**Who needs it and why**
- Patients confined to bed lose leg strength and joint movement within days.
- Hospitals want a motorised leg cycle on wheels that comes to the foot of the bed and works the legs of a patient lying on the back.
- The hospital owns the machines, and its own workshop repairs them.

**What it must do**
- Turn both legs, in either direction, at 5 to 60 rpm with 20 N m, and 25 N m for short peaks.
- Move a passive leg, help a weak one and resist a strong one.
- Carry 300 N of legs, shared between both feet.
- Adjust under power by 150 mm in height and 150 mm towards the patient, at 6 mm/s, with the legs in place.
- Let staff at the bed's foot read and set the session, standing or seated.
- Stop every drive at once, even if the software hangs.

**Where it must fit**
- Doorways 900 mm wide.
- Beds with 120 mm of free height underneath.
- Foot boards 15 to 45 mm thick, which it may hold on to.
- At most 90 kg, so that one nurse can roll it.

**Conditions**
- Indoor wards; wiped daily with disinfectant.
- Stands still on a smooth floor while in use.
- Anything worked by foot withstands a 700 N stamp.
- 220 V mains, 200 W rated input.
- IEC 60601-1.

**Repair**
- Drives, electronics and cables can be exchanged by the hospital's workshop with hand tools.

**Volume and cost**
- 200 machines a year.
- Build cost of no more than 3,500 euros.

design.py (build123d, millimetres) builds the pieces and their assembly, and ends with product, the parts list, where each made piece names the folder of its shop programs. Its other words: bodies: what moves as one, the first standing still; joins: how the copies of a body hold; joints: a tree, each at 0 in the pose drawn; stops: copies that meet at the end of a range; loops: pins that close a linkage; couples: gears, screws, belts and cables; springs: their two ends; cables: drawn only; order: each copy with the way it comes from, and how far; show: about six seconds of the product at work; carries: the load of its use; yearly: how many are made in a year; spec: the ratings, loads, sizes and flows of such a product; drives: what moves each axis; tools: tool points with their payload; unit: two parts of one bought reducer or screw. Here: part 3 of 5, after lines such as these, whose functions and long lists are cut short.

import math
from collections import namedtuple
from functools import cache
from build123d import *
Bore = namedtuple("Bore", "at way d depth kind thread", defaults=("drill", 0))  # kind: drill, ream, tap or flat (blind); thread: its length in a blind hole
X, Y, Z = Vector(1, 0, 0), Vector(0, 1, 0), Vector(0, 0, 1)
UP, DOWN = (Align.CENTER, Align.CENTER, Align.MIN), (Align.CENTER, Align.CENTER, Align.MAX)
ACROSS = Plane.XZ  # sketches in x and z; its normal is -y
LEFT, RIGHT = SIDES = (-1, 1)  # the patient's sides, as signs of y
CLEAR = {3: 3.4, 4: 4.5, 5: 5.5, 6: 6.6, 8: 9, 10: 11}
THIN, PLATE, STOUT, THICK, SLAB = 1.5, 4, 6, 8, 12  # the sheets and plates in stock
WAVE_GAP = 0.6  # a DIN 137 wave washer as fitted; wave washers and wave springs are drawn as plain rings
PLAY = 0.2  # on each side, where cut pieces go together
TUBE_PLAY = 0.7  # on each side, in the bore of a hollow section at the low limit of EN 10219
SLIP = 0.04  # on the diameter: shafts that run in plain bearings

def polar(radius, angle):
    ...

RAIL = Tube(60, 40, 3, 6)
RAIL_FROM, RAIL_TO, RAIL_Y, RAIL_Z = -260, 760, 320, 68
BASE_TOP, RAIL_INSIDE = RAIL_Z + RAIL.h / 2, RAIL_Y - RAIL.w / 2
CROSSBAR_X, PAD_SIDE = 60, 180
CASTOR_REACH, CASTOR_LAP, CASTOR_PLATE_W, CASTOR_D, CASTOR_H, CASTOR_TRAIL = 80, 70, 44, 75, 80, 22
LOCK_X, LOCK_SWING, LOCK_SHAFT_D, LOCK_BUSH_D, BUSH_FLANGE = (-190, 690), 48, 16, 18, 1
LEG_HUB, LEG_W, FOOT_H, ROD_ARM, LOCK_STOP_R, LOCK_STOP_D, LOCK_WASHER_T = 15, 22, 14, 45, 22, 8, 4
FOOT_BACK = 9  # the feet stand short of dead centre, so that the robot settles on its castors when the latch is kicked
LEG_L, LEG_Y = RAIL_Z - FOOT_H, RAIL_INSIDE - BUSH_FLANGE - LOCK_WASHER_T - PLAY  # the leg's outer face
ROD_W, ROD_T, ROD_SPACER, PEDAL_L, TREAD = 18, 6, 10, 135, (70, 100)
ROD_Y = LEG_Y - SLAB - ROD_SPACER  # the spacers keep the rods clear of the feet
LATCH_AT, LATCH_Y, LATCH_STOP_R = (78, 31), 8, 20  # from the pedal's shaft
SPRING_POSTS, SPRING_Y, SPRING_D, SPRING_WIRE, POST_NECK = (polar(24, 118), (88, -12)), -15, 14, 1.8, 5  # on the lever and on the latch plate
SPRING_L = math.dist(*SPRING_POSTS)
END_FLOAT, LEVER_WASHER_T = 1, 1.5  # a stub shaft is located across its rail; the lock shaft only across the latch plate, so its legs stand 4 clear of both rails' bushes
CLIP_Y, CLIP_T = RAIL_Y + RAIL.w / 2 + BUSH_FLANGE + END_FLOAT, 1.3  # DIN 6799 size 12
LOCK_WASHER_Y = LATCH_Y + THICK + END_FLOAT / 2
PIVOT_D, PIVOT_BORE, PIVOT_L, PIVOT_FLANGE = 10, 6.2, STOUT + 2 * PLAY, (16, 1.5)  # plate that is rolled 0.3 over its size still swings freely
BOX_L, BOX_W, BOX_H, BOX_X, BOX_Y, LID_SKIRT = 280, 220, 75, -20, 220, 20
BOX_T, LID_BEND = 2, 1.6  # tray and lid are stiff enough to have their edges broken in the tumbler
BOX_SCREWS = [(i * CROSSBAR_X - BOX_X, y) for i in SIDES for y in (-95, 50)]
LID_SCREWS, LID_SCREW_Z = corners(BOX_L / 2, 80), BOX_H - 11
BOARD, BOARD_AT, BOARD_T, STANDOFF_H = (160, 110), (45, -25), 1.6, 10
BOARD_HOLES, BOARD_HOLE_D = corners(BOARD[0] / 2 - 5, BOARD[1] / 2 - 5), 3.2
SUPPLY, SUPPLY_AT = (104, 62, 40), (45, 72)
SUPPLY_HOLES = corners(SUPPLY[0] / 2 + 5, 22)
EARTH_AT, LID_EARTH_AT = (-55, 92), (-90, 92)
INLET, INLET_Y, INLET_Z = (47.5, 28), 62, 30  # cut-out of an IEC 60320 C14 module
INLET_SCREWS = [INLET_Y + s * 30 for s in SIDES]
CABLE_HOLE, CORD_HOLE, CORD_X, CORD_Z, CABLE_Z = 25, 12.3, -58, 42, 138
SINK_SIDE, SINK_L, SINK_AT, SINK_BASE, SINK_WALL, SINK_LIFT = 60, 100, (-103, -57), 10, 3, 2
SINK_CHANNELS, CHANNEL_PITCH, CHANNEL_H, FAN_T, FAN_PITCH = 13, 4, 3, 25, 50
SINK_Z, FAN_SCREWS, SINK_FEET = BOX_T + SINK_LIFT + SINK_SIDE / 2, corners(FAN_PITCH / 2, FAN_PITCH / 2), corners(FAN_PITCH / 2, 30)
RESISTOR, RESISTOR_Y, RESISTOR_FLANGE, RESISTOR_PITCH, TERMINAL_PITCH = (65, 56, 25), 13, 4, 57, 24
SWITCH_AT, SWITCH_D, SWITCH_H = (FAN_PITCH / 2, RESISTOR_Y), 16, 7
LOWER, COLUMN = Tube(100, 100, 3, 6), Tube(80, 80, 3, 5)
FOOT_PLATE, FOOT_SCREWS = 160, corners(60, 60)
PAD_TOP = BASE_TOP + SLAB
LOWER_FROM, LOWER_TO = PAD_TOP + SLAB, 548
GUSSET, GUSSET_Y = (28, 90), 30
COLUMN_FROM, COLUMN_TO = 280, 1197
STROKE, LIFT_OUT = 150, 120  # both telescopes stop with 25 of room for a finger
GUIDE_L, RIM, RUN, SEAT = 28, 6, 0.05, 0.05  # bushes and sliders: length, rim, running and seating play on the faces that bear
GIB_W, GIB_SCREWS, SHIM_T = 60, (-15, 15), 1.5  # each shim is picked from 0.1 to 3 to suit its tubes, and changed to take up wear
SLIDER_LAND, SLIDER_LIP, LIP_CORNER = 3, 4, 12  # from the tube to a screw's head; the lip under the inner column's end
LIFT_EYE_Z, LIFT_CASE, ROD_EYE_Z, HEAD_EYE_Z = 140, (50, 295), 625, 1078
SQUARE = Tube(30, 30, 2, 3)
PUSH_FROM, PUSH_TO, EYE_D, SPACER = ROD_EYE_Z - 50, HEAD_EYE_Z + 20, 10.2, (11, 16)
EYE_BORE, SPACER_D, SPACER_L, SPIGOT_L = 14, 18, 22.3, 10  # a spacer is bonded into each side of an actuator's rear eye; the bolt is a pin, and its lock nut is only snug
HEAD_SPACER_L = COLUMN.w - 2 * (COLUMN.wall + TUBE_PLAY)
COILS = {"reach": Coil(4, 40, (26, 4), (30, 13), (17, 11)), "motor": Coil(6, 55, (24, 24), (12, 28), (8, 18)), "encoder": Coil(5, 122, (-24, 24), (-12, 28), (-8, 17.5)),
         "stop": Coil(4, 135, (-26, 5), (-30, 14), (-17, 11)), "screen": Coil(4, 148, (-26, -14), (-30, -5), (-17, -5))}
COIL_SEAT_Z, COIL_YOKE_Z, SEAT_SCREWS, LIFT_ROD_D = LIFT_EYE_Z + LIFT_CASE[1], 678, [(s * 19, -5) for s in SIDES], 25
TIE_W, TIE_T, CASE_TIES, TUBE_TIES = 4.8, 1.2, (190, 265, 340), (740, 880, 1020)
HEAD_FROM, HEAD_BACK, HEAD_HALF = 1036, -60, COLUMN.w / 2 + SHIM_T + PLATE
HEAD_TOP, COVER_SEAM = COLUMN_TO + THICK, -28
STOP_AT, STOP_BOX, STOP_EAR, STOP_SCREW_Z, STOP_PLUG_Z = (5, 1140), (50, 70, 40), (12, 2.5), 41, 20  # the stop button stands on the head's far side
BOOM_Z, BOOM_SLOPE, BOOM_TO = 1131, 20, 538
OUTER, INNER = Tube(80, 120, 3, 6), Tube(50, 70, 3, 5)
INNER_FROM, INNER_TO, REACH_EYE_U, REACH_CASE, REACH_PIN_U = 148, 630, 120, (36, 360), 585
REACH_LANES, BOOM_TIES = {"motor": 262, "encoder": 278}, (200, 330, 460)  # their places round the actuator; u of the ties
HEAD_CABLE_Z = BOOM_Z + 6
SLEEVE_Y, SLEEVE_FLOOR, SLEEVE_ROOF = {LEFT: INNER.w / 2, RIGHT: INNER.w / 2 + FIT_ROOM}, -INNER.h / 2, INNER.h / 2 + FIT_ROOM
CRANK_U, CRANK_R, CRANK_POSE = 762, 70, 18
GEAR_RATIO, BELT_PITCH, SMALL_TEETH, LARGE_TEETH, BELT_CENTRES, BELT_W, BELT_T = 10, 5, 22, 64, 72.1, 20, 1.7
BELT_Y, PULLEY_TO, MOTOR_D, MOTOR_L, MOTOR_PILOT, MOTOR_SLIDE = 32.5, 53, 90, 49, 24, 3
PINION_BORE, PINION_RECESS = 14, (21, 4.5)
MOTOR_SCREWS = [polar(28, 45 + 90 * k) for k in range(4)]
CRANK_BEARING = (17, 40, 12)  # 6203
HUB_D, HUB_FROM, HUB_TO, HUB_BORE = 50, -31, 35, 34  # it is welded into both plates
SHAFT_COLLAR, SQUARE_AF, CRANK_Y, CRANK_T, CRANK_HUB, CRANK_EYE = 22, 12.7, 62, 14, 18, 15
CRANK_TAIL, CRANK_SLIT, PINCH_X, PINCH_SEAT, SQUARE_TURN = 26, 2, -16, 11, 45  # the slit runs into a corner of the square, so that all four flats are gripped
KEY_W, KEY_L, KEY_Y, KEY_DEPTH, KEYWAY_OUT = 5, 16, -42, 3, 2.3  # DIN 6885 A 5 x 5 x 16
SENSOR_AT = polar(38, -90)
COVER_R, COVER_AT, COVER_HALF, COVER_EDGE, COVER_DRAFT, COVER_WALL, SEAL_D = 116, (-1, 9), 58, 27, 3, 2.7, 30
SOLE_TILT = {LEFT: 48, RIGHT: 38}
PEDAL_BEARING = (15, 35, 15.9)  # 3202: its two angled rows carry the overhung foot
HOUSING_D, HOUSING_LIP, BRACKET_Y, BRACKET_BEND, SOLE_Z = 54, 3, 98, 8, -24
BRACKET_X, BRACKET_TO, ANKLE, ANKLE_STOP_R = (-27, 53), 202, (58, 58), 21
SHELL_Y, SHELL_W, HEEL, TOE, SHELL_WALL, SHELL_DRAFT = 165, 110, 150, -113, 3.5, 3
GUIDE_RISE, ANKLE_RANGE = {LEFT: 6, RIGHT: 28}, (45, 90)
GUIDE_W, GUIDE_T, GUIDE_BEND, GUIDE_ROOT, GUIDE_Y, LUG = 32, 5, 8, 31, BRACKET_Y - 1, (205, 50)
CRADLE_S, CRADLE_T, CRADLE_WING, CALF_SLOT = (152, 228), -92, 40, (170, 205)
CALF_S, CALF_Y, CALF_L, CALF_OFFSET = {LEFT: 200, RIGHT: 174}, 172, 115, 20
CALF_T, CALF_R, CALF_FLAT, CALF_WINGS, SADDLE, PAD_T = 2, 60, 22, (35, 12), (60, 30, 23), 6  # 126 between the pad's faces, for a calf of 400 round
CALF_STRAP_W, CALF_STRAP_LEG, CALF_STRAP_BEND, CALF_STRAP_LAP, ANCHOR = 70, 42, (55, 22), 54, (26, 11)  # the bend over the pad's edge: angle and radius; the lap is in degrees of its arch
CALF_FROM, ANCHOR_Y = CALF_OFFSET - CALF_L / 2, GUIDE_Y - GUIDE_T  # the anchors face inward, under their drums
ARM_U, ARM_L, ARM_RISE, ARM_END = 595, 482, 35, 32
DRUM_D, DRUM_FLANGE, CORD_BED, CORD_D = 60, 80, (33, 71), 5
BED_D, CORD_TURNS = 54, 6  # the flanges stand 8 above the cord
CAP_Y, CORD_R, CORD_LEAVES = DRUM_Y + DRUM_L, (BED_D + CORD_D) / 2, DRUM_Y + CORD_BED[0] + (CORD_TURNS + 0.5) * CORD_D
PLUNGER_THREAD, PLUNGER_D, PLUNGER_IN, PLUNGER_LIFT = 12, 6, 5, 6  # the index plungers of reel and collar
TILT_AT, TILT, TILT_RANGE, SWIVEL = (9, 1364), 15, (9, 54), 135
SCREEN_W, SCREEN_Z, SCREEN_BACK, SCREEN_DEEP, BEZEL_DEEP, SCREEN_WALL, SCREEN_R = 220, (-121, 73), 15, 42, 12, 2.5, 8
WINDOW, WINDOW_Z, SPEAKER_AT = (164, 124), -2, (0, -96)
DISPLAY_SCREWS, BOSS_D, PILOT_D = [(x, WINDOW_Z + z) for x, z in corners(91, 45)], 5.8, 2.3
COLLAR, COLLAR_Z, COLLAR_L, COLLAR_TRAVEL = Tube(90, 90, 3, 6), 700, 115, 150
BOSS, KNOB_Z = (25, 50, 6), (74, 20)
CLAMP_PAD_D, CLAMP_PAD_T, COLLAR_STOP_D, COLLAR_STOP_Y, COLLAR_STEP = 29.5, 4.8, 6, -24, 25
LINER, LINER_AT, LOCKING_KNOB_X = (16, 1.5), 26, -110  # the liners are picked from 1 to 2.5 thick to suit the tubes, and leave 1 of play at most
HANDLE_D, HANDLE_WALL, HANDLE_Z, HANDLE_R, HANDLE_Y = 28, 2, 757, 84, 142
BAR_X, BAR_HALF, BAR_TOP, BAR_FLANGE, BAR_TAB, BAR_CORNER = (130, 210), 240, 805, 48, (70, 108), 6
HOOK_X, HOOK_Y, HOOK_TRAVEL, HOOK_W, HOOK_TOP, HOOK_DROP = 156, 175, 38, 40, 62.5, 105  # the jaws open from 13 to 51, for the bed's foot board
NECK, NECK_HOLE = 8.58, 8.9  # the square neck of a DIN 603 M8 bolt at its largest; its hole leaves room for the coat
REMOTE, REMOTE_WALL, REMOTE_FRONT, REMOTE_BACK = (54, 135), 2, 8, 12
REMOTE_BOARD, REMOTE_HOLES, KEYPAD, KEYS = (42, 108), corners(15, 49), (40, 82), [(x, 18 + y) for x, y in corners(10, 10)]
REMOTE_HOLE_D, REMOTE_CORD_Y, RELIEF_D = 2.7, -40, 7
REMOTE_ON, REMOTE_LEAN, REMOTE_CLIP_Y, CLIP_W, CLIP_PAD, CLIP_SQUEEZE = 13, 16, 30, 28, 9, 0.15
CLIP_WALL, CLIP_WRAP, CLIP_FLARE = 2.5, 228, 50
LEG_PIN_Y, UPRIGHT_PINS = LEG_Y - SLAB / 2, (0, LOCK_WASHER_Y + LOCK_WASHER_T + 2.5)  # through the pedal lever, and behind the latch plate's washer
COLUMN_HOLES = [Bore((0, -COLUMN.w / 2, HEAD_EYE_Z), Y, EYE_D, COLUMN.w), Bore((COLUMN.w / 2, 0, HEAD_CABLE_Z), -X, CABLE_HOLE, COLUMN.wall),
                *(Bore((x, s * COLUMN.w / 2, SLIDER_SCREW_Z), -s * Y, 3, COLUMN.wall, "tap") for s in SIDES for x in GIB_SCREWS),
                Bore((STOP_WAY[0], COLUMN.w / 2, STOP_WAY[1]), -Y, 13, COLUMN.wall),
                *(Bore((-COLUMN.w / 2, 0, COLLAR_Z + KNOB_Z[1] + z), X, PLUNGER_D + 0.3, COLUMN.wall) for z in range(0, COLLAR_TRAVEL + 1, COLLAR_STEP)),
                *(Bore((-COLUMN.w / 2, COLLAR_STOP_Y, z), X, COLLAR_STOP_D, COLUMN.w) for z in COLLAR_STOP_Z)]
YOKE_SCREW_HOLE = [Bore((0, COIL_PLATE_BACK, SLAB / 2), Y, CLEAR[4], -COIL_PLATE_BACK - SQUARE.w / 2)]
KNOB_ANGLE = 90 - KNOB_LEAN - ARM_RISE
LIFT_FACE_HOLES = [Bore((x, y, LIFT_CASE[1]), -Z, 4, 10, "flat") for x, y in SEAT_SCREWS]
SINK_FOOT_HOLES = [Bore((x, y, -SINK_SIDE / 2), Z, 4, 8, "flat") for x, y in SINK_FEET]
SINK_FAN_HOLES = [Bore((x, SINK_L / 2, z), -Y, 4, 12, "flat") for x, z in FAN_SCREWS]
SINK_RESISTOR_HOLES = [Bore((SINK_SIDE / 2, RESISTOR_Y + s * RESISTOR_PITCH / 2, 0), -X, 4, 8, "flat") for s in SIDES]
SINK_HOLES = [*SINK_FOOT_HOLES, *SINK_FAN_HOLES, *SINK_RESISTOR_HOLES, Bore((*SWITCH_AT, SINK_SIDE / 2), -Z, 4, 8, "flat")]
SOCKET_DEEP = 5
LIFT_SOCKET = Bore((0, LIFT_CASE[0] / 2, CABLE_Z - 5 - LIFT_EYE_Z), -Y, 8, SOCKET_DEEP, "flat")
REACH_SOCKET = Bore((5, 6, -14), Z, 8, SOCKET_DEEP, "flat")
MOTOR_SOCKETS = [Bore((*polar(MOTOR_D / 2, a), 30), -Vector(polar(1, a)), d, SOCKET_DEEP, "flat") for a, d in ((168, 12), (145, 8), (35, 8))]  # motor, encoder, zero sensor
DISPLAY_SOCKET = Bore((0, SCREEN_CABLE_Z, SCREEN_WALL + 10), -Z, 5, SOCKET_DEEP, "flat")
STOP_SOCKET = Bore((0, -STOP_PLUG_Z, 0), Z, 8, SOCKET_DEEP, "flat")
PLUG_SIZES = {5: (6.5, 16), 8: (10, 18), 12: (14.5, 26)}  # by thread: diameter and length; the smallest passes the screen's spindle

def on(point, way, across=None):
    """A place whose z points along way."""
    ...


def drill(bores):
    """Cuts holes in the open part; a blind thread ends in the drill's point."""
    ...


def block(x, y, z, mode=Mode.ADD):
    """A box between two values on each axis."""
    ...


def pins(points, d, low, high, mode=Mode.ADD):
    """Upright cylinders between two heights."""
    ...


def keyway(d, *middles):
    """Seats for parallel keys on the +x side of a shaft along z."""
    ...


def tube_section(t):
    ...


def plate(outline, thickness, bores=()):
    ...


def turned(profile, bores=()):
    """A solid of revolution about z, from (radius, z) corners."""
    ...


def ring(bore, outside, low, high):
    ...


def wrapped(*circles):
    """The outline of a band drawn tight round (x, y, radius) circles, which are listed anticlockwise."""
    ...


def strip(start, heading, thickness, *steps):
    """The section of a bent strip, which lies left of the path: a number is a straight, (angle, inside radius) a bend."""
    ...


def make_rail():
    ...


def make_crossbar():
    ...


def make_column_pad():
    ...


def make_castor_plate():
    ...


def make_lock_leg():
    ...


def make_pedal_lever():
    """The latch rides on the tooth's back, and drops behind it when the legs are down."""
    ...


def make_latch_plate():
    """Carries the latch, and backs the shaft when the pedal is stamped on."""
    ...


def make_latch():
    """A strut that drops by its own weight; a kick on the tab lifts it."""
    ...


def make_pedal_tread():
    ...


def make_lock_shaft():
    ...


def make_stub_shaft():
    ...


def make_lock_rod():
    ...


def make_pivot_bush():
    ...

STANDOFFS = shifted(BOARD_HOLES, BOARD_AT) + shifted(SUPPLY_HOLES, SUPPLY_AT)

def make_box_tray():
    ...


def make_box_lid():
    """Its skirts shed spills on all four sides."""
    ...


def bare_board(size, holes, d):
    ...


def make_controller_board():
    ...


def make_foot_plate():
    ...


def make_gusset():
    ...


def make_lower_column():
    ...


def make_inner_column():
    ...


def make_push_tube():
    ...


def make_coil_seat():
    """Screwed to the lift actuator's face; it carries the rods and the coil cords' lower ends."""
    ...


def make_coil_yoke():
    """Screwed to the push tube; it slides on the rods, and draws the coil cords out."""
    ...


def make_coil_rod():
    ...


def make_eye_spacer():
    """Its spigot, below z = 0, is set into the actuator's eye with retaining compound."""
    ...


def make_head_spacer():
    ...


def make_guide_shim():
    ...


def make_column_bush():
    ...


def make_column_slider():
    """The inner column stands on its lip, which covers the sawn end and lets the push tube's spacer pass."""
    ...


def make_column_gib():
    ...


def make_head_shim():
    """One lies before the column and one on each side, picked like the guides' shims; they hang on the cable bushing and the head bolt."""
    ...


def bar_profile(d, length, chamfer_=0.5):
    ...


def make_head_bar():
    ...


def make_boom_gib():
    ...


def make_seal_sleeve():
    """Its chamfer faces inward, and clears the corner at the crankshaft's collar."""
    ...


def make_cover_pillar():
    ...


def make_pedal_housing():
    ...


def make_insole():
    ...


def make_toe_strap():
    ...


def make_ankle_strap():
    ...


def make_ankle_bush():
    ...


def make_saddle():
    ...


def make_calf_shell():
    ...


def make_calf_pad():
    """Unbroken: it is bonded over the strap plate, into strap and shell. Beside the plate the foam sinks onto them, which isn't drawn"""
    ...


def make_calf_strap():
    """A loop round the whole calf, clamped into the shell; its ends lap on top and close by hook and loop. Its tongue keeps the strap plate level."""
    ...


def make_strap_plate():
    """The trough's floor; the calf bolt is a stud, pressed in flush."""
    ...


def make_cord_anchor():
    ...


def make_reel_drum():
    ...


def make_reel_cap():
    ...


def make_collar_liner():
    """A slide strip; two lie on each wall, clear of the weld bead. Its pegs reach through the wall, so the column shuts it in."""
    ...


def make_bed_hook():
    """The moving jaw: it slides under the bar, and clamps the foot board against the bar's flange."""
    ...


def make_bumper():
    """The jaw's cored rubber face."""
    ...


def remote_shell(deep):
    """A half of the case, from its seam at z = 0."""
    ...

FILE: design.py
def make_remote_back():
    with BuildPart() as back:
        add(remote_shell(-REMOTE_BACK))
        pins(REMOTE_HOLES, 7.5, REMOTE_WALL - REMOTE_BACK, -BOARD_T)
        pins(REMOTE_HOLES, 2.5, -REMOTE_BACK, 0, Mode.SUBTRACT)
        pins(REMOTE_HOLES, 4.6, -REMOTE_BACK, -BOARD_T - 2.4, Mode.SUBTRACT)
        pins([(0, REMOTE_CLIP_Y)], 3.2, -REMOTE_BACK, 0, Mode.SUBTRACT)
        drill([Bore((0, -REMOTE[1] / 2, -REMOTE_BACK / 2), Y, RELIEF_D, REMOTE_WALL)])
    return back.part


def make_remote_board():
    return bare_board(REMOTE_BOARD, REMOTE_HOLES, REMOTE_HOLE_D)


def keypad_outside():
    inside = REMOTE_FRONT - REMOTE_WALL
    with BuildPart() as pad:
        with BuildSketch():
            RectangleRounded(KEYPAD[0] + 2, KEYPAD[1] + 4, 6)
        extrude(amount=inside)
        with BuildSketch():
            RectangleRounded(*KEYPAD, 5)
        extrude(amount=REMOTE_FRONT)
        with BuildSketch():
            with Locations(*KEYS):
                SlotOverall(14, 9)
        extrude(amount=REMOTE_FRONT + 1.5)
    return pad.part


def keypad_room():
    with BuildPart() as room:
        with BuildSketch():
            RectangleRounded(KEYPAD[0] - 4, KEYPAD[1] - 4, 3)
        extrude(amount=REMOTE_FRONT - 1.5)
        pins(KEYS, 5, 5.2, REMOTE_FRONT, Mode.SUBTRACT)  # plungers over the switches
    return room.part


def make_keypad():
    with BuildPart() as pad:
        add(keypad_outside())
        add(keypad_room(), mode=Mode.SUBTRACT)
    return pad.part


def make_remote_clip():
    """Snaps over the handle's bend, which it follows and grips; its origin lies on the tube's axis."""
    r, wall, sweep_ = HANDLE_D / 2 - CLIP_SQUEEZE, CLIP_WALL, math.degrees(CLIP_W / HANDLE_R)
    bend, (x, y), top = Axis((0, 0, -HANDLE_R), Y), polar(r + wall - 0.2, 15), r + CLIP_PAD - 1.5
    with BuildSketch() as section:
        Polygon((x, y), (12, top), (-12, top), (-x, y), align=None)  # shoulders, which stiffen the jaws' roots
        Circle(r + 1, mode=Mode.SUBTRACT)
        jaw = strip((0, r + wall), 180, wall, (CLIP_WRAP / 2, r), (-CLIP_FLARE, 1.5), 2)  # the flare leads the tube in
        add([jaw, jaw.rotate(Axis.Y, 180)])
    with BuildPart() as clip:
        revolve((Plane.YZ * section.sketch).rotate(bend, -sweep_ / 2), bend, sweep_)
        pins([(0, 0)], 20, r + wall, HANDLE_D / 2 + CLIP_PAD)
        pins([(0, 0)], PILOT_D, r + 0.8, HANDLE_D / 2 + CLIP_PAD, Mode.SUBTRACT)
    return clip.part


# Bought parts, to their catalogue sizes


def headed(d, length, head, key=0):
    """A screw: its shank points to -z from the face that bears; head is its outline above that face."""
    with BuildPart() as screw:
        add(turned([(0, -length), (d / 2 - 0.1 * d, -length), (d / 2, 0.1 * d - length), (d / 2, 0), *head, (0, head[-1][1])]))
        if key:
            with BuildSketch(Plane.XY.offset(head[-1][1])):
                RegularPolygon(key / 2, 6, major_radius=False)
            extrude(amount=-0.55 * head[-1][1], mode=Mode.SUBTRACT)
    return screw.part


@cache
def cap_screw(d, length):
    r, key = {3: (2.75, 2.5), 4: (3.5, 3), 5: (4.25, 4), 6: (5, 5), 10: (8, 8)}[d]
    return headed(d, length, [(r, 0), (r, 0.9 * d), (r - 0.1 * d, d)], key)


@cache
def button_screw(d, length):
    r, key = {3: (2.85, 2), 4: (3.8, 2.5), 5: (4.75, 3), 6: (5.25, 4), 8: (7, 5), 10: (8.75, 6)}[d]
    return headed(d, length, [(r, 0), (r, 0.08 * d), (0.9 * r, 0.22 * d), (0.7 * r, 0.42 * d), (0.46 * r, 0.55 * d)], key)


@cache
def tapping_screw(d, length):
    return headed(d, length, [(0.95 * d, 0), (0.95 * d, 0.45 * d), (0.62 * d, 0.83 * d)], 0.6 * d)


def make_hook_bolt():
    """DIN 603: its square neck keeps it from turning, and the jaw square to the bar."""
    with BuildPart() as bolt:
        add(headed(8, 20, [(10, 0), (10, 1), (7, 3.2), (3, 4.4)]))
        with BuildSketch():
            RectangleRounded(NECK, NECK, 0.5)
        extrude(amount=-5)
    return bolt.part


def spring_post(length):
    """Screws into the work below z = 0; the spring's eye lies in its neck, so far out."""
    near, far, neck = length - 1.2, length + 1.2, POST_NECK / 2
    with BuildPart() as post:
        add(turned([(0, -7), (2.5, -7), (2.5, 0), (5, 0), (5, near), (neck, near), (neck, far), (4, far), (4, far + 2), (0, far + 2)]))
        with BuildSketch(Plane.XY.offset(-7)):
            RegularPolygon(4, 6, major_radius=False)
        extrude(amount=far + 9, mode=Mode.INTERSECT)
    return post.part


def make_return_spring():
    """From one post's axis to the other's; its coils are drawn as a tube"""
    mean, wire = (SPRING_D - SPRING_WIRE) / 2, SPRING_WIRE / 2
    eye = mean - wire - POST_NECK / 2
    with BuildPart() as spring:
        pins([(0, 0)], SPRING_D, eye + mean - 0.5, SPRING_L - eye - mean + 0.5)
        pins([(0, 0)], SPRING_D - 2 * SPRING_WIRE, eye + mean + SPRING_WIRE, SPRING_L - eye - mean - SPRING_WIRE, Mode.SUBTRACT)
        with Locations((0, 0, eye), (0, 0, SPRING_L - eye)):
            Torus(mean, wire, rotation=(90, 0, 0))
    return spring.part


def plunger_body(thread_l, sleeve):
    """An index plunger's body: its hexagon bears on z = 0, and its spring isn't drawn"""
    with BuildPart() as body:
        add(ring(PLUNGER_D + SLIP, PLUNGER_THREAD, -thread_l, sleeve))
        add(hexagon(PLUNGER_THREAD - 1, 14, 6))
    return body.part


def plunger_pin(length, stud):
    """It reaches to -z from the knob's foot."""
    r = PLUNGER_D / 2
    return turned([(0, -length), (r - 0.5, -length), (r, 0.5 - length), (r, stud), (0, stud)])


def make_locking_knob():
    with BuildPart() as knob:
        add(star_knob(38, 26, 18))
        add(plunger_pin(-LOCKING_KNOB_X - COLUMN.w / 2 + PLUNGER_IN, 2))
    return knob.part


@cache
def plug(d):
    """Moulded onto its cable; it screws into a socket below z = 0."""
    outside, length = PLUG_SIZES[d]
    return turned([(0, -SOCKET_DEEP), (d / 2, -SOCKET_DEEP), (d / 2, 0), (outside / 2, 0), (outside / 2, 0.6 * length), (0.35 * outside, length), (0, length)])


def rivet(d, grip):
    head = [(d / 2, 0), (0.87 * d, 0), (0.7 * d, 0.3 * d), (0.35 * d, 0.5 * d), (0, 0.5 * d)]
    return turned([(r, -grip - z) for r, z in head[::-1]] + head)


@cache
def hexagon(bore, across, high, collar=0):
    with BuildPart() as nut:
        with BuildSketch():
            RegularPolygon(across / 2, 6, major_radius=False)
        extrude(amount=high)
        if collar:
            pins([(0, 0)], 0.93 * across, high, high + collar)
        pins([(0, 0)], bore, 0, high + collar, Mode.SUBTRACT)
    return nut.part


@cache
def washer(bore, outside, thick):
    return ring(bore, outside, 0, thick)


def dowel(d, length):
    return turned(bar_profile(d, length))


def spring_pin(d, length):
    """ISO 8752: free, it is 0.4 larger than its hole; drawn as fitted, without its slit"""
    return ring(0.6 * d, d + 0.04, 0, length)


def make_lip_seal():
    """Its groove grips the cover's wall, and its lip is drawn into the shaft."""
    r, shaft, low = SEAL_D / 2, SHAFT_COLLAR / 2, -COVER_WALL - 0.05
    return turned([(r - 2, low - 1.5), (r - 0.3, low - 1.5), (r + 0.6, low), (r, low), (r, 0), (r + 2, 0), (r + 2, 1.5), (shaft - 0.2, 1.5), (shaft - 0.2, 0.9), (r - 2, 0)])


def flanged(bore, outside, length, flange, thick):
    """A bush that reaches to -z from its flange."""
    return turned([(bore / 2, -length), (outside / 2, -length), (outside / 2, 0), (flange / 2, 0), (flange / 2, thick), (bore / 2, thick)])


def snap_bushing(hole, wall):
    """Lines a cable hole; its barb springs out behind the wall."""
    r = hole / 2 - 0.05
    return turned([(r - 1.5, -wall - 2), (r - 0.3, -wall - 2), (r + 0.45, -wall - 0.05), (r, -wall - 0.05), (r, 0), (r + 2, 0), (r + 2, 1.5), (r - 1.5, 1.5)])


def make_rail_plug():
    """Shuts the hole through which the lock shaft goes in."""
    with BuildPart() as cap:
        add(snap_bushing(LOCK_BUSH_D, RAIL.wall))
        pins([(0, 0)], LOCK_BUSH_D, 0, 1.5)
    return cap.part


def cable_tie(circles, head):
    """Drawn tight round (x, y, radius) circles; its head stands on the first of them, at that angle."""
    x, y, r = circles[0]
    with BuildSketch() as band:
        add(wrapped(*[(*c[:2], c[2] + TIE_T) for c in circles]))
        with Locations(Vector(x, y) + polar(r + TIE_W / 2, head)):
            Rectangle(TIE_W - TIE_T, TIE_W, rotation=head)
        add(wrapped(*circles), mode=Mode.SUBTRACT)
    return plate(band.sketch, TIE_W)


def beside_case(coil):
    return polar((LIFT_CASE[0] + coil.d) / 2, coil.angle)


def make_case_tie():
    return cable_tie([(0, 0, LIFT_CASE[0] / 2), *[(*beside_case(c), c.d / 2) for c in COILS.values()]], -45)


def make_tube_tie():
    corner = SQUARE.w / 2 - SQUARE.r
    return cable_tie([(corner, -corner, SQUARE.r), *[(*c.lane, c.d / 2) for c in COILS.values()], (-corner, -corner, SQUARE.r)], -30)

def under_reach(name):
    return polar((REACH_CASE[0] + COILS[name].d) / 2, REACH_LANES[name])


def make_boom_tie():
    return cable_tie([(0, 0, REACH_CASE[0] / 2), *[(*under_reach(name), COILS[name].d / 2) for name in REACH_LANES]], 90)


def make_gland():
    with BuildPart() as gland:
        add(turned([(2.1, -8), (6, -8), (6, 5.5), (8.35, 5.5), (8.35, 16), (6, 22), (2.1, 22)]))
        add(hexagon(12, 15, 3.5))
    return gland.part


def bearing_rings(bore, outside, wide):
    split_ = bore + 0.32 * (outside - bore)
    return ring(bore, split_, 0, wide), ring(split_ + 0.6, outside, 0, wide)


def make_e_clip():
    with BuildSketch() as outline:
        Circle(11.5)
        Circle(6, mode=Mode.SUBTRACT)
        Polygon((0, -4.5), (12, -7), (12, 7), (0, 4.5), align=None, mode=Mode.SUBTRACT)
    return plate(outline.sketch, CLIP_T)


def parallel_key(wide, length):
    with BuildSketch() as outline:
        SlotOverall(length, wide)
    return plate(outline.sketch, wide)


def star_knob(d, high, hub, stud=0, length=0, thread=0):
    """Its hub bears on z = 0; it has a stud below that, or a tapped bush."""
    with BuildPart() as knob:
        with BuildSketch(Plane.XY.offset(high / 2)) as star:
            Circle(d / 2)
            with PolarLocations(0.6 * d, 7):
                Circle(0.17 * d, mode=Mode.SUBTRACT)
            fillet(star.vertices(), 0.05 * d)
        extrude(amount=high / 2)
        add(turned([(0, 0), (hub / 2, 0), (hub / 2, 0.3 * high), (0.4 * d, high / 2), (0.4 * d, high), (0.25 * d, high + 2), (0, high + 2)]))
        if stud:
            pins([(0, 0)], stud, -length, 0)
        if thread:
            pins([(0, 0)], thread, 0, 14, Mode.SUBTRACT)
    return knob.part


def make_rail_cap():
    """Its ribs are drawn as one band, as fitted"""
    inside = RAIL._replace(w=RAIL.w - 2 * RAIL.wall + 0.08, h=RAIL.h - 2 * RAIL.wall + 0.08, wall=2, r=RAIL.r - RAIL.wall)
    with BuildPart() as cap:
        with BuildSketch():
            RectangleRounded(RAIL.w, RAIL.h, RAIL.r)
        extrude(amount=4)
        extrude(tube_section(inside), -15)
    return cap.part


def make_castor_stem():
    with BuildPart() as stem:
        add(turned([(0, -36), (5, -36), (5, -4), (6, -4), (6, SLAB), (0, SLAB)]))
        with BuildSketch():
            RegularPolygon(11, 6, major_radius=False)
        extrude(amount=-4)
    return stem.part


CASTOR_AXLE = (-CASTOR_TRAIL, 0, CASTOR_D / 2 - CASTOR_H)


def make_castor_fork():
    with BuildPart() as fork:
        with BuildSketch(ACROSS):
            with Locations(CASTOR_AXLE[::2]):
                Circle(CASTOR_D / 2 - 3)
        extrude(amount=12, both=True)
        pins([(0, 0)], 24, -44, -4.1)
        pins([(0, 0)], 10.1, -36.1, 0, Mode.SUBTRACT)
        drill([Bore(Vector(CASTOR_AXLE) - Y * 12, Y, 8.1, 24)])
    return fork.part


def make_castor_wheels():
    r = CASTOR_D / 2
    half = [(4, 12.2), (r - 2, 12.2), (r, 14), (r, 26), (r - 3, 29), (r - 9, 29), (r - 11, 27), (0, 28)]
    return turned([(a, -z) for a, z in half[::-1]] + half)


def make_foot():
    return turned([(0, -FOOT_H), (2, -FOOT_H), (7, 0.4 - FOOT_H), (12, 1.3 - FOOT_H), (15, 4 - FOOT_H), (15, 0), (3, 0), (3, 7), (0, 7)])


def actuator_case(d, length, eye, rod, stroke, *holes):
    """In-line actuator along z from its rear eye, whose pin lies along x."""
    with BuildPart() as case:
        pins([(0, 0)], d, -14, length)
        for s in SIDES:
            block((s * eye / 2, s * d), (-d, d), (-14, 14), Mode.SUBTRACT)
        drill([Bore((-d / 2, 0, 0), X, EYE_BORE, d), *holes])
        pins([(0, 0)], rod + 0.2, length - stroke - 40, length, Mode.SUBTRACT)
    return case.part


def actuator_rod(d, length, eye, wide=0):
    """Reaches back along -z from its eye, whose pin lies along y; wide is the length of the eye's bush."""
    with BuildPart() as rod:
        pins([(0, 0)], d, -length, 12)
        if wide:
            Cylinder(9, wide, rotation=(90, 0, 0))
        drill([Bore((0, -d / 2 - 1, 0), Y, eye, d + 2)])
    return rod.part


def make_gear_case():
    """The motor's front flange, from its mounting face along +z; the planetary stage lies inside the rotor."""
    with BuildPart() as case:
        add(turned([(8.6, -3), (MOTOR_PILOT / 2, -3), (MOTOR_PILOT / 2, 0), (MOTOR_D / 2, 0), (MOTOR_D / 2, 9), (28, 9), (28, 34), (4.1, 34), (4.1, 31), (22.2, 31), (22.2, 13.9), (8.6, 13.9)]))
        pins(MOTOR_SCREWS, 5, 0, 8.5, Mode.SUBTRACT)
    return case.part


PINION_SEAT = BELT_Y - 1.5 - SLEEVE_Y[LEFT]  # from the gearhead's face to the small pulley
PINION_W = BELT_W + 3
PINION_FLOOR, PINION_KEY_Z = PINION_RECESS[1] - PINION_SEAT - PINION_W, -PINION_SEAT - 9


def make_gear_output():
    end, r = PINION_FLOOR + 0.5, PINION_BORE / 2
    with BuildPart() as output:
        add(turned([(0, end), (r, end), (r, -PINION_SEAT), (8.5, -PINION_SEAT), (8.5, 14), (22, 14), (22, 30.9), (4.2, 30.9), (4.2, 18), (0, 18)]))
        keyway(PINION_BORE, PINION_KEY_Z)
        pins([(0, 0)], 4, end, end + 10, Mode.SUBTRACT)
    return output.part


def make_motor_stator():
    r, back = MOTOR_D / 2, MOTOR_L - 5
    return turned([(35.4, 9), (r, 9), (r, back - 2), (r - 2, back), (4.05, back), (4.05, 39.1), (35.4, 39.1)], MOTOR_SOCKETS)


def make_motor_rotor():
    """A cup round the gearhead: 0.8 N m ask 4 kPa of its air gap, 70 across and 27 long."""
    return turned([(0, 19), (4, 19), (4, 35), (29, 35), (29, 12), (35, 12), (35, 39), (4, 39), (4, MOTOR_L - 2), (0, MOTOR_L - 2)])


def make_encoder():
    back = MOTOR_L - 5
    return turned([(4.2, back), (18, back), (18, MOTOR_L), (0, MOTOR_L), (0, MOTOR_L - 1.5), (4.2, MOTOR_L - 1.5)])


def pulley_radius(teeth):
    return teeth * BELT_PITCH / (2 * math.pi) - 0.57


def pulley(teeth, bore):
    """The toothed rim of a 5MGT pulley, with its keyed bore."""
    r = pulley_radius(teeth)
    with BuildSketch() as outline:
        Circle(r)
        with PolarLocations(r - 0.6, teeth):
            Circle(1.55, mode=Mode.SUBTRACT)
        Circle(bore / 2, mode=Mode.SUBTRACT)
        Rectangle(bore / 2 + KEYWAY_OUT, KEY_W, align=(Align.MIN, Align.CENTER), mode=Mode.SUBTRACT)
    return outline.sketch


def make_small_pulley():
    with BuildPart() as wheel:
        extrude(pulley(SMALL_TEETH, PINION_BORE), PINION_W)
        for low in (0, PINION_W - 1):
            add(ring(24, 39, low, low + 1))
        pins([(0, 0)], PINION_RECESS[0], PINION_W - PINION_RECESS[1], PINION_W, Mode.SUBTRACT)
    return wheel.part


def make_large_pulley():
    """From the bearing outward; the magnet sits in its inner face."""
    rim, end = BELT_Y - 0.5 + HUB_FROM, PULLEY_TO + HUB_FROM
    with BuildPart() as wheel:
        extrude(pulley(LARGE_TEETH, CRANK_BEARING[0]), end)
        add(ring(24, 110, 0, rim), mode=Mode.SUBTRACT)
        add(ring(32, 86, rim + 6, end), mode=Mode.SUBTRACT)
        pins([(0, math.hypot(*SENSOR_AT))], 6.05, rim, rim + 3, Mode.SUBTRACT)
    return wheel.part


def make_belt():
    """Its teeth, which fill the pulleys' grooves, aren't drawn"""
    band = lambda more: wrapped((0, 0, pulley_radius(LARGE_TEETH) + more), (0, BELT_CENTRES, pulley_radius(SMALL_TEETH) + more))
    with BuildPart() as belt:
        extrude(band(BELT_T), BELT_W, dir=Z)
        extrude(band(0), BELT_W, dir=Z, mode=Mode.SUBTRACT)
    return belt.part


def make_sensor():
    with BuildPart() as sensor:
        add(turned([(0, -PLATE - 2), (4, -PLATE - 2), (4, 20), (2.5, 24), (0, 24)]))
        add(hexagon(8, 13, 5))
    return sensor.part


def make_cord_coil():
    low = CORD_BED[0]
    with BuildPart() as coil:
        add(ring(BED_D, BED_D + CORD_D, low, low + CORD_TURNS * CORD_D))
        with Locations(*[(0, 0, low + CORD_D * (k + 0.5)) for k in range(CORD_TURNS)]):
            Torus(CORD_R, CORD_D / 2 - 0.2)
    return coil.part


def hanging_cord(length):
    """From the drum along z, to the middle of its eye round the anchor."""
    eye = ANCHOR[0] / 2 - 6 + CORD_D / 2
    with BuildPart() as cord:
        Cylinder(CORD_D / 2 - 0.2, length - eye, align=UP)
        with Locations((0, 0, length)):
            Torus(eye, CORD_D / 2, rotation=(90, 0, 0))
    return cord.part


def make_display():
    """8 inch touch computer: glass, frame and board."""
    with BuildPart() as display:
        block((-86, 86), (WINDOW_Z - 66, WINDOW_Z + 66), (SCREEN_WALL, SCREEN_WALL + 8))
        block((-WINDOW[0] / 2 + 1, WINDOW[0] / 2 - 1), (WINDOW_Z - WINDOW[1] / 2 + 1, WINDOW_Z + WINDOW[1] / 2 - 1), (0.5, SCREEN_WALL))
        block((-95, 95), (WINDOW_Z - 52, WINDOW_Z + 52), (SCREEN_WALL + 8, SCREEN_WALL + 10))
        block((-60, 60), (WINDOW_Z - 15, WINDOW_Z + 45), (SCREEN_WALL + 10, SCREEN_WALL + 20))
        pins(DISPLAY_SCREWS, 3.2, 0, 20, Mode.SUBTRACT)
        drill([DISPLAY_SOCKET])
    return display.part


def make_stop_box():
    """Stands on z = 0, with an ear at each end and its socket in the back."""
    (wide, long, deep), (ear, t) = STOP_BOX, STOP_EAR
    with BuildPart() as box:
        with BuildSketch():
            RectangleRounded(wide, long + 2 * ear, 8)
            with Locations(*[(0, s * STOP_SCREW_Z) for s in SIDES]):
                Circle(CLEAR[4] / 2, mode=Mode.SUBTRACT)
        extrude(amount=t)
        with BuildSketch():
            RectangleRounded(wide, long, 5)
        extrude(amount=deep)
        fillet(box.edges().group_by(Axis.Z)[-1], 3)
        pins([(0, 0)], 22.1, 6, deep, Mode.SUBTRACT)
        drill([STOP_SOCKET])
    return box.part


def make_stop_button():
    """Mushroom head on +z, contact block inside the box."""
    return turned([(0, -32), (10, -32), (10, -14), (11, -14), (11, 0), (14, 0), (14, 6), (10, 6), (10, 12), (20, 12), (20, 17), (12, 21), (0, 22)])


def make_supply():
    l, w, h = SUPPLY
    with BuildPart() as supply:
        Box(l, w, h, align=UP)
        Box(l + 20, w, 1.5, align=UP)
        block((-l / 2, 10 - l / 2), (-w / 2, w / 2), (16, h), Mode.SUBTRACT)  # terminal ledges
        block((l / 2 - 10, l / 2), (-w / 2, w / 2), (16, h), Mode.SUBTRACT)
        pins(SUPPLY_HOLES, CLEAR[3], 0, 2, Mode.SUBTRACT)
    return supply.part


def make_heat_sink():
    """A hollow-fin section along y; the resistor lies on its thick wall, toward +x."""
    with BuildPart() as sink:
        with BuildSketch(ACROSS):
            Rectangle(SINK_SIDE, SINK_SIDE)
            with Locations(((SINK_WALL - SINK_BASE) / 2, 0)), GridLocations(1, CHANNEL_PITCH, 1, SINK_CHANNELS):
                Rectangle(SINK_SIDE - SINK_BASE - SINK_WALL, CHANNEL_H, mode=Mode.SUBTRACT)
            with Locations(*FAN_SCREWS):
                Rectangle(SINK_BASE, SINK_BASE)
        extrude(amount=SINK_L / 2, both=True)
        drill(SINK_HOLES)
    return sink.part


def make_fan():
    """Frame, hub and struts; its blades aren't drawn"""
    with BuildPart() as fan:
        with BuildSketch():
            RectangleRounded(SINK_SIDE, SINK_SIDE, 4)
            Circle(SINK_SIDE / 2 - 1.5, mode=Mode.SUBTRACT)
        extrude(amount=FAN_T)
        for turn in (0, 90):
            Box(SINK_SIDE, 3, 3, rotation=(0, 0, turn), align=UP)
        pins([(0, 0)], 26, 0, FAN_T - 2)
        pins(FAN_SCREWS, CLEAR[4], 0, FAN_T, Mode.SUBTRACT)
    return fan.part


def make_resistor():
    long, wide, high = RESISTOR
    with BuildPart() as resistor:
        Box(long, wide, RESISTOR_FLANGE, align=UP)
        Box(RESISTOR_PITCH - 11, wide, high - 5, align=UP)
        pins([(s * TERMINAL_PITCH / 2, 0) for s in SIDES], 8, 0, high)
        pins([(s * RESISTOR_PITCH / 2, 0) for s in SIDES], CLEAR[4], 0, RESISTOR_FLANGE, Mode.SUBTRACT)
    return resistor.part


def make_thermal_switch():
    return headed(4, 6, [(SWITCH_D / 2, 0), (SWITCH_D / 2, SWITCH_H)])


def make_inlet():
    """C14 inlet, fuse drawer and rocker switch, with the filter behind."""
    with BuildPart() as inlet:
        Box(*INLET, 45, align=DOWN)
        Box(INLET[0] + 22, INLET[1] + 5, 3, align=UP)
        pins([(y - INLET_Y, 0) for y in INLET_SCREWS], CLEAR[3], 0, 3, Mode.SUBTRACT)
        block((-22, 2), (-8, 8), (-14, 3), Mode.SUBTRACT)
        block((10, 21), (-9, 9), (3, 6))
    return inlet.part


# Where the links stand
BOOM = Pos(0, 0, BOOM_Z) * Rot(0, BOOM_SLOPE, 0)
DRIVE = BOOM * Pos(CRANK_U, 0, 0)
MOTOR = DRIVE * on((0, -SLEEVE_Y[LEFT], BELT_CENTRES), Y, X)
CRANK = Pos(DRIVE.position) * Rot(0, CRANK_POSE, 0)
SHAFT = CRANK * Rot(0, SQUARE_TURN, 0)
CRANK_ARM = {s: CRANK * on((0, s * CRANK_Y, 0), s * Y, s * X) for s in SIDES}
PEDAL = {s: Pos((CRANK * Pos(s * CRANK_R, 0, 0)).position) * Rot(0, SOLE_TILT[s], 0) for s in SIDES}
SOLE = {s: PEDAL[s] * Pos(0, s * SHELL_Y, SOLE_Z) for s in SIDES}
GUIDE = {s: Pos((PEDAL[s] * Pos(ANKLE[0], 0, ANKLE[1])).position) * Rot(0, -GUIDE_RISE[s], 0) for s in SIDES}
CRADLE = {s: GUIDE[s] * Pos(CALF_S[s], s * CALF_Y, CRADLE_T) for s in SIDES}
CALF = {s: CRADLE[s] * Pos(0, 0, SADDLE[2]) for s in SIDES}
ARM = BOOM * Pos(ARM_U, 0, SLEEVE_ROOF + PLATE) * Rot(0, -BOOM_SLOPE - ARM_RISE, 0) * Pos(ARM_L, 0, 0)
HINGE = Pos(TILT_AT[0], 0, TILT_AT[1]) * Rot(0, TILT, 0)
SCREEN = HINGE * on((-SCREEN_BACK - SCREEN_DEEP, 0, 0), X, Y)
BOX = Pos(BOX_X, BOX_Y, BASE_TOP)
SINK = BOX * Pos(*SINK_AT, SINK_Z)
CONTROLLER = BOX * Pos(*BOARD_AT, STANDOFF_H)
HOOK = {s: Pos(HOOK_X, s * HOOK_Y, BAR_TOP - PLATE) for s in SIDES}
CLIP = Pos(-HANDLE_R, -HANDLE_Y, HANDLE_Z) * Rot(0, 0, REMOTE_ON) * on((0, -HANDLE_R, 0), -Y, X)
HANDSET = CLIP * Pos(0, 0, HANDLE_D / 2 + CLIP_PAD + REMOTE_BACK) * Rot(0, 0, REMOTE_LEAN) * Pos(0, -REMOTE_CLIP_Y, 0)
CASTORS = [Pos(x, s * RAIL_Y, BASE_TOP) for x in (RAIL_FROM - CASTOR_REACH, RAIL_TO + CASTOR_REACH) for s in SIDES]
LATCH = Pos(LOCK_X[0] + LATCH_AT[0], 0, RAIL_Z + LATCH_AT[1])
SPRING_ENDS = [Vector(LOCK_X[0] + x, SPRING_Y, RAIL_Z + z) for x, z in SPRING_POSTS]
REEL, REEL_PLUNGER = ARM * Rot(0, -KNOB_ANGLE, 0), ARM * Rot(0, 90 - KNOB_ANGLE, 0)
STOP = on((STOP_AT[0], HEAD_HALF, STOP_AT[1]), Y, X)
LIFT_UNIT, REACH_UNIT = Pos(0, 0, LIFT_EYE_Z), BOOM * on((REACH_EYE_U, 0, 0), X, Y)
LIFT_EYE_W, REACH_EYE_W = [tube.w - 2 * (tube.wall + TUBE_PLAY + SPACER_L) for tube in (LOWER, OUTER)]
COLUMN_SLIDER, COLUMN_BUSH = [Pos(0, 0, z) * Rot(0, 0, 90) for z in (COLUMN_FROM, LOWER_TO - GUIDE_L)]
BOOM_SLIDER, BOOM_BUSH = [BOOM * on((u, 0, 0), X, Y) for u in (INNER_FROM, BOOM_TO - GUIDE_L)]
SHIMS = [frame * on((x, 0, GUIDE_L / 2), facing, Y) for frame, x, facing in (
    (COLUMN_SLIDER, COLUMN.w / 2, X), (COLUMN_BUSH, LOWER.w / 2 - LOWER.wall, -X), (BOOM_SLIDER, INNER.w / 2, X), (BOOM_BUSH, OUTER.w / 2 - OUTER.wall, -X))]
PLUGS = {name: (frame * on(socket.at, -socket.way), socket.d) for name, frame, socket in (
    ("lift", LIFT_UNIT, LIFT_SOCKET), ("stop", STOP, STOP_SOCKET), ("reach", REACH_UNIT, REACH_SOCKET), ("encoder", MOTOR, MOTOR_SOCKETS[1]),
    ("sensor", MOTOR, MOTOR_SOCKETS[2]), ("motor", MOTOR, MOTOR_SOCKETS[0]), ("screen", SCREEN, DISPLAY_SOCKET))}
LEGS = [(x, s) for x in LOCK_X for s in SIDES]


def cord_ends(side):
    """Where a cord leaves its drum, and its anchor's middle."""
    anchor = (GUIDE[side] * Pos(LUG[0], side * (ANCHOR_Y - ANCHOR[1] / 2), LUG[1])).position
    x, _, z = anchor - ARM.position
    x, z = polar(CORD_R, math.degrees(math.atan2(z, x) + math.acos(CORD_R / math.hypot(x, z))))
    return ARM.position + (x, side * CORD_LEAVES, z), anchor


def outward(side, y, x=0, z=0):
    """On a cross axis, so far to that side, with z pointing away from the middle."""
    return on((x, side * y, z), side * Y, X)


def inward(side, y, x=0, z=0):
    return on((x, side * y, z), -side * Y, X)


def upright(y, x=0, z=0):
    """A plate that is drawn flat, stood in x and z with its far face at y."""
    return on((x, y, z), -Y, X)


def heads(bores, lift=0):
    """Where the screws of these holes bear."""
    return [on(Vector(b.at) - b.way * lift, -b.way) for b in bores]


def tapped(bores, d):
    return [b for b in bores if b.kind == "tap" and b.d == d]


def spots(frame, points, z, way=Z):
    return [frame * on((x, y, z), way) for x, y in points]


if __name__ == "__main__":
    rail, crossbar, castor_plate, rail_cap = make_rail(), make_crossbar(), make_castor_plate(), make_rail_cap()
    stem, fork, wheels, foot = make_castor_stem(), make_castor_fork(), make_castor_wheels(), make_foot()
    leg, stub_shaft, rod, pivot_bush, e_clip = make_lock_leg(), make_stub_shaft(), make_lock_rod(), make_pivot_bush(), make_e_clip()
    stop_pin, rod_spacer, rivet_nut = spring_pin(LOCK_STOP_D, 75), ring(6.4, 16, 0, ROD_SPACER), ring(5, 7.04, -12, 0)
    lock_bush, key = flanged(LOCK_SHAFT_D + 0.04, LOCK_BUSH_D + 0.06, 7, 24, BUSH_FLANGE), parallel_key(KEY_W, KEY_L)
    bushing, pin, gusset, spacer, head_bar = snap_bushing(CABLE_HOLE, BOX_T), spring_pin(5, 28), make_gusset(), make_eye_spacer(), make_head_bar()
    standoff, box_stud, clinch_nut = ring(3, 4.2, 0, STANDOFF_H), turned(bar_profile(4, 12, 0.1)), flanged(4, 5.4, 0.9, 7.9, 2)
    crank_rings, pedal_rings = bearing_rings(*CRANK_BEARING), bearing_rings(*PEDAL_BEARING)
    rail_plug, pillar, seal, seal_sleeve, ankle_bush = make_rail_plug(), make_cover_pillar(), make_lip_seal(), make_seal_sleeve(), make_ankle_bush()
    coil_rod, case_tie, tube_tie, boom_tie, head_shim = make_coil_rod(), make_case_tie(), make_tube_tie(), make_boom_tie(), make_head_shim()
    housing, insole, liner = make_pedal_housing(), make_insole(), make_collar_liner()
    shim, column_gib, boom_gib = make_guide_shim(), make_column_gib(), make_boom_gib()
    toe_strap, ankle_strap, saddle, anchor = make_toe_strap(), make_ankle_strap(), make_saddle(), make_cord_anchor()
    calf_shell, calf_pad, calf_strap, strap_plate = make_calf_shell(), make_calf_pad(), make_calf_strap(), make_strap_plate()
    calf_stud, calf_knob, hook_knob = turned(bar_profile(6, 45, 0.1)), star_knob(56, 26, 20, thread=6), star_knob(52, 36, 20, thread=8)
    drum, reel_cap, coil = make_reel_drum(), make_reel_cap(), make_cord_coil()
    hook, hook_bolt, bumper = make_bed_hook(), make_hook_bolt(), make_bumper()
    nut_z, column_bushing = HEAD_TOP - THICK - 3 - WAVE_GAP, snap_bushing(CABLE_HOLE, LOWER.wall)
    collar_stop, lid_earth = spring_pin(COLLAR_STOP_D, COLLAR.w), BOX * on((*LID_EARTH_AT, BOX_H + BOX_T), -Z)
    earths = [BOX * Pos(*EARTH_AT, 0), lid_earth]
    eye_washers = [*(on((s * LOWER.w / 2, 0, LIFT_EYE_Z), s * X) for s in SIDES), *(BOOM * outward(s, OUTER.w / 2, REACH_EYE_U) for s in SIDES)]
    boss_x, pad_x = -COLLAR.w / 2 - BOSS[0] / 2, -COLUMN.w / 2 - CLAMP_PAD_T
    crank_seats = [upright(y) for y in (HUB_FROM + CRANK_BEARING[2], HUB_TO)]
    pedal_seats = [PEDAL[s] * outward(s, BRACKET_Y - PEDAL_BEARING[2]) for s in SIDES]
    spring_way = SPRING_ENDS[1] - SPRING_ENDS[0]
    cords = {s: on(a, b - a, (b - a).cross(Y)) * hanging_cord((b - a).length) for s in SIDES for a, b in [cord_ends(s)]}

    assembly = Compound(children=[
        *[Pos(0, s * RAIL_Y, RAIL_Z) * rail for s in SIDES],  # Rail
        *[Pos(s * CROSSBAR_X, 0, RAIL_Z) * crossbar for s in SIDES],  # Crossbar
        Pos(0, 0, BASE_TOP) * make_column_pad(),  # Column pad-1
        *[Pos(x, s * RAIL_Y, BASE_TOP) * Rot(0, 0, turn) * castor_plate for x, turn in ((RAIL_FROM, 180), (RAIL_TO, 0)) for s in SIDES],  # Castor plate
        *[on((x, s * RAIL_Y, RAIL_Z), way, Y) * rail_cap for x, way in ((RAIL_FROM, -X), (RAIL_TO, X)) for s in SIDES],  # Rail cap
        *[place * stem for place in CASTORS],  # Castor stem
        *[place * fork for place in CASTORS],  # Castor fork
        *[place * on(CASTOR_AXLE, Y) * wheels for place in CASTORS],  # Castor wheels
        *[inward(s, RAIL_INSIDE, x, RAIL_Z) * lock_bush for x, s in LEGS],  # Lock bush
        *[outward(s, RAIL_INSIDE + RAIL.w, LOCK_X[1], RAIL_Z) * lock_bush for s in SIDES],  # Lock bush
        *[outward(s, RAIL_INSIDE + RAIL.w, LOCK_X[0], RAIL_Z) * rail_plug for s in SIDES],  # Rail plug
        *[inward(s, RAIL_INSIDE + RAIL.w, x - LOCK_STOP_R, RAIL_Z) * stop_pin for x, s in LEGS],  # Lock stop
        *[outward(s, LEG_Y, LOCK_X[1], RAIL_Z) * washer(17, 24, LOCK_WASHER_T) for s in SIDES],  # Lock washer
        outward(RIGHT, LOCK_WASHER_Y, LOCK_X[0], RAIL_Z) * washer(17, 24, LOCK_WASHER_T),  # Lock washer-3
        outward(RIGHT, SLAB / 2, LOCK_X[0], RAIL_Z) * washer(17, 24, LEVER_WASHER_T),  # Lever washer-1
        *[upright(s * LEG_PIN_Y + SLAB / 2, x, RAIL_Z) * leg for x, s in LEGS],  # Lock leg
        *[Pos(x - FOOT_BACK, s * LEG_PIN_Y, FOOT_H) * foot for x, s in LEGS],  # Floor foot
        upright(0, LOCK_X[0], RAIL_Z) * make_lock_shaft(),  # Lock shaft-1
        *[outward(s, 0, LOCK_X[1], RAIL_Z) * stub_shaft for s in SIDES],  # Stub shaft
        upright(SLAB / 2, LOCK_X[0], RAIL_Z) * make_pedal_lever(),  # Pedal lever-1
        Pos(LOCK_X[0] - PEDAL_L + TREAD[0] / 2 - 10, 0, RAIL_Z + 11) * make_pedal_tread(),  # Pedal tread-1
        *[on((x - 14, s * LEG_PIN_Y, RAIL_Z), X) * pin for x, s in LEGS],  # Cross pin
        *[Pos(LOCK_X[0], y, RAIL_Z - 14) * pin for y in UPRIGHT_PINS],  # Cross pin
        *[outward(s, CLIP_Y + 0.03, LOCK_X[1], RAIL_Z) * e_clip for s in SIDES],  # Shaft clip
        *[outward(s, ROD_Y, x, RAIL_Z - ROD_ARM) * rod_spacer for x, s in LEGS],  # Rod spacer
        *[upright(s * (ROD_Y - PIVOT_L / 2), 0, RAIL_Z - ROD_ARM) * rod for s in SIDES],  # Lock rod
        *[inward(s, ROD_Y, x, RAIL_Z - ROD_ARM) * pivot_bush for x, s in LEGS],  # Pivot bush
        *[inward(s, ROD_Y - PIVOT_L - PIVOT_FLANGE[1], x, RAIL_Z - ROD_ARM) * button_screw(6, 25) for x, s in LEGS],  # Rod screw
        upright(LATCH_Y + THICK, LOCK_X[0], RAIL_Z) * make_latch_plate(),  # Latch plate-1
        LATCH * upright(LATCH_Y, 0, -LATCH_STOP_R) * cap_screw(5, 8),  # Latch stop-1
        LATCH * upright(LATCH_Y - PLAY) * make_latch(),  # Latch-1
        LATCH * upright(LATCH_Y) * pivot_bush,  # Pivot bush-5
        LATCH * upright(LATCH_Y - PIVOT_L - PIVOT_FLANGE[1]) * button_screw(6, 16),  # Latch screw-1
        on(SPRING_ENDS[0] + Y * (-SLAB / 2 - SPRING_Y), -Y) * spring_post(-SLAB / 2 - SPRING_Y),  # Short spring post-1
        on(SPRING_ENDS[1] + Y * (LATCH_Y - SPRING_Y), -Y) * spring_post(LATCH_Y - SPRING_Y),  # Long spring post-1
        on(SPRING_ENDS[0], spring_way, spring_way.cross(Y)) * make_return_spring(),  # Return spring-1

        BOX * make_box_tray(),  # Box tray-1
        *[place * standoff for place in spots(BOX, STANDOFFS, 0)],  # Stand-off
        *[place * box_stud for place in earths],  # Earth stud
        *[place * Pos(0, 0, BOX_T) * washer(4.3, 8, 1) for place in earths],  # Earth washer
        *[place * Pos(0, 0, BOX_T + 1) * hexagon(4, 7, 3.2) for place in earths],  # Earth nut
        earths[0] * Pos(0, 0, BOX_T + 4.2) * hexagon(4, 7, 3.2),  # Earth nut-3
        *[place * rivet_nut for place in spots(BOX, BOX_SCREWS, 0)],  # Rivet nut
        *[BOX * on((x - BOX_T * x / abs(x), y, LID_SCREW_Z), -X * x / abs(x)) * clinch_nut for x, y in LID_SCREWS],  # Lid nut
        *[place * washer(5.3, 10, 1) for place in spots(BOX, BOX_SCREWS, BOX_T)],  # Box washer
        *[place * button_screw(5, 12) for place in spots(BOX, BOX_SCREWS, BOX_T + 1)],  # Box screw
        CONTROLLER * make_controller_board(),  # Controller board-1
        *[place * button_screw(3, 6) for place in spots(CONTROLLER, BOARD_HOLES, BOARD_T)],  # Board screw
        BOX * Pos(*SUPPLY_AT, STANDOFF_H) * make_supply(),  # Power supply-1
        *[place * button_screw(3, 6) for place in spots(BOX * Pos(*SUPPLY_AT, STANDOFF_H), SUPPLY_HOLES, 1.5)],  # Board screw
        SINK * make_heat_sink(),  # Heat sink-1
        *[SINK * place * washer(4.3, 10, SINK_LIFT) for place in heads(SINK_FOOT_HOLES)],  # Sink spacer
        *[SINK * place * button_screw(4, 10) for place in heads(SINK_FOOT_HOLES, SINK_LIFT + BOX_T)],  # Sink screw
        SINK * on((SINK_SIDE / 2, RESISTOR_Y, 0), X, Y) * make_resistor(),  # Brake resistor-1

        *[SINK * place * button_screw(4, 10) for place in heads(SINK_RESISTOR_HOLES, RESISTOR_FLANGE)],  # Resistor screw
        SINK * Pos(*SWITCH_AT, SINK_SIDE / 2) * make_thermal_switch(),  # Thermal switch-1
        SINK * outward(RIGHT, SINK_L / 2) * make_fan(),  # Fan-1
        *[SINK * place * button_screw(4, 35) for place in heads(SINK_FAN_HOLES, FAN_T)],  # Fan screw
        BOX * on((-BOX_L / 2, INLET_Y, INLET_Z), -X, Y) * make_inlet(),  # Mains inlet-1
        BOX * outward(LEFT, BOX_W / 2, CORD_X, CORD_Z) * make_gland(),  # Cord grip-1
        BOX * inward(LEFT, BOX_W / 2 - BOX_T, CORD_X, CORD_Z) * hexagon(12, 18, 6),  # Gland nut-1
        *[BOX * on((BOX_T - BOX_L / 2, y, INLET_Z), X) * flanged(3, 4.2, 0.9, 6.3, 1.5) for y in INLET_SCREWS],  # Inlet nut
        *[BOX * on((-BOX_L / 2 - 3, y, INLET_Z), -X) * button_screw(3, 8) for y in INLET_SCREWS],  # Inlet screw
        inward(RIGHT, BOX_Y - BOX_W / 2, 0, CABLE_Z) * bushing,  # Box bushing-1
        outward(RIGHT, LOWER.w / 2, 0, CABLE_Z) * column_bushing,  # Column bushing-1
        on((COLUMN.w / 2 - COLUMN.wall, 0, HEAD_CABLE_Z), -X) * column_bushing,  # Column bushing-2
        BOX * make_box_lid(),  # Box lid-1
        *[BOX * on((x + BOX_T * x / abs(x), y, LID_SCREW_Z), X * x / abs(x)) * button_screw(4, 8) for x, y in LID_SCREWS],  # Lid screw

        Pos(0, 0, PAD_TOP) * make_foot_plate(),  # Foot plate-1
        make_lower_column(),  # Lower column-1
        *[Rot(0, 0, turn) * upright(s * GUSSET_Y + PLATE / 2, LOWER.w / 2, LOWER_FROM) * gusset for turn in (0, 180) for s in SIDES],  # Gusset
        *[Pos(x, y, LOWER_FROM) * cap_screw(10, 22) for x, y in FOOT_SCREWS],  # Foot screw
        LIFT_UNIT * actuator_case(*LIFT_CASE, LIFT_EYE_W, LIFT_ROD_D, STROKE, LIFT_SOCKET, *LIFT_FACE_HOLES),  # Lift actuator-1
        Pos(0, 0, ROD_EYE_Z) * actuator_rod(LIFT_ROD_D, ROD_EYE_Z - LIFT_EYE_Z - LIFT_CASE[1] + 40 + STROKE - LIFT_OUT, EYE_D, SQUARE.w - 2 * (SQUARE.wall + PLAY)),  # Lift rod-1
        *[on((s * LIFT_EYE_W / 2, 0, LIFT_EYE_Z), s * X) * spacer for s in SIDES],  # Eye spacer
        *[place * washer(10.5, 20, 2) for place in eye_washers],  # Eye washer
        eye_washers[1] * Pos(0, 0, 2) * cap_screw(10, 120),  # Lift bolt-1
        eye_washers[0] * Pos(0, 0, 2) * hexagon(10, 16, 8.4, 3),  # Eye nut-1
        make_push_tube(),  # Push tube-1
        upright(HEAD_SPACER_L / 2, 0, HEAD_EYE_Z) * make_head_spacer(),  # Head spacer-1
        outward(LEFT, SQUARE.w / 2, 0, ROD_EYE_Z) * button_screw(10, 45),  # Rod bolt-1
        outward(RIGHT, SQUARE.w / 2, 0, ROD_EYE_Z) * hexagon(10, 16, 8.4, 3),  # Eye nut-2
        Pos(0, 0, COIL_SEAT_Z) * make_coil_seat(),  # Coil seat-1
        *[LIFT_UNIT * place * button_screw(4, 20) for place in heads(LIFT_FACE_HOLES, SLAB)],  # Seat screw
        *[Pos(*c.rod, COIL_SEAT_Z) * coil_rod for c in COILS.values()],  # Coil rod
        Pos(0, 0, COIL_YOKE_Z) * make_coil_yoke(),  # Coil yoke-1
        Pos(0, 0, COIL_YOKE_Z) * heads(YOKE_SCREW_HOLE)[0] * button_screw(4, 16),  # Yoke screw-1
        *[Pos(0, 0, z) * case_tie for z in CASE_TIES],  # Case tie
        *[Pos(0, 0, z) * tube_tie for z in TUBE_TIES],  # Tube tie
        make_inner_column(),  # Inner column-1
        COLUMN_SLIDER * make_column_slider(),  # Column slider-1
        *[place * button_screw(3, 6) for place in heads(tapped(COLUMN_HOLES, 3), SLIDER_LAND)],  # Slider screw
        COLUMN_BUSH * make_column_bush(),  # Column bush-1
        *[place * shim for place in SHIMS],  # Guide shim
        *[place * Pos(0, 0, SHIM_T) * column_gib for place in SHIMS[:2]],  # Column gib
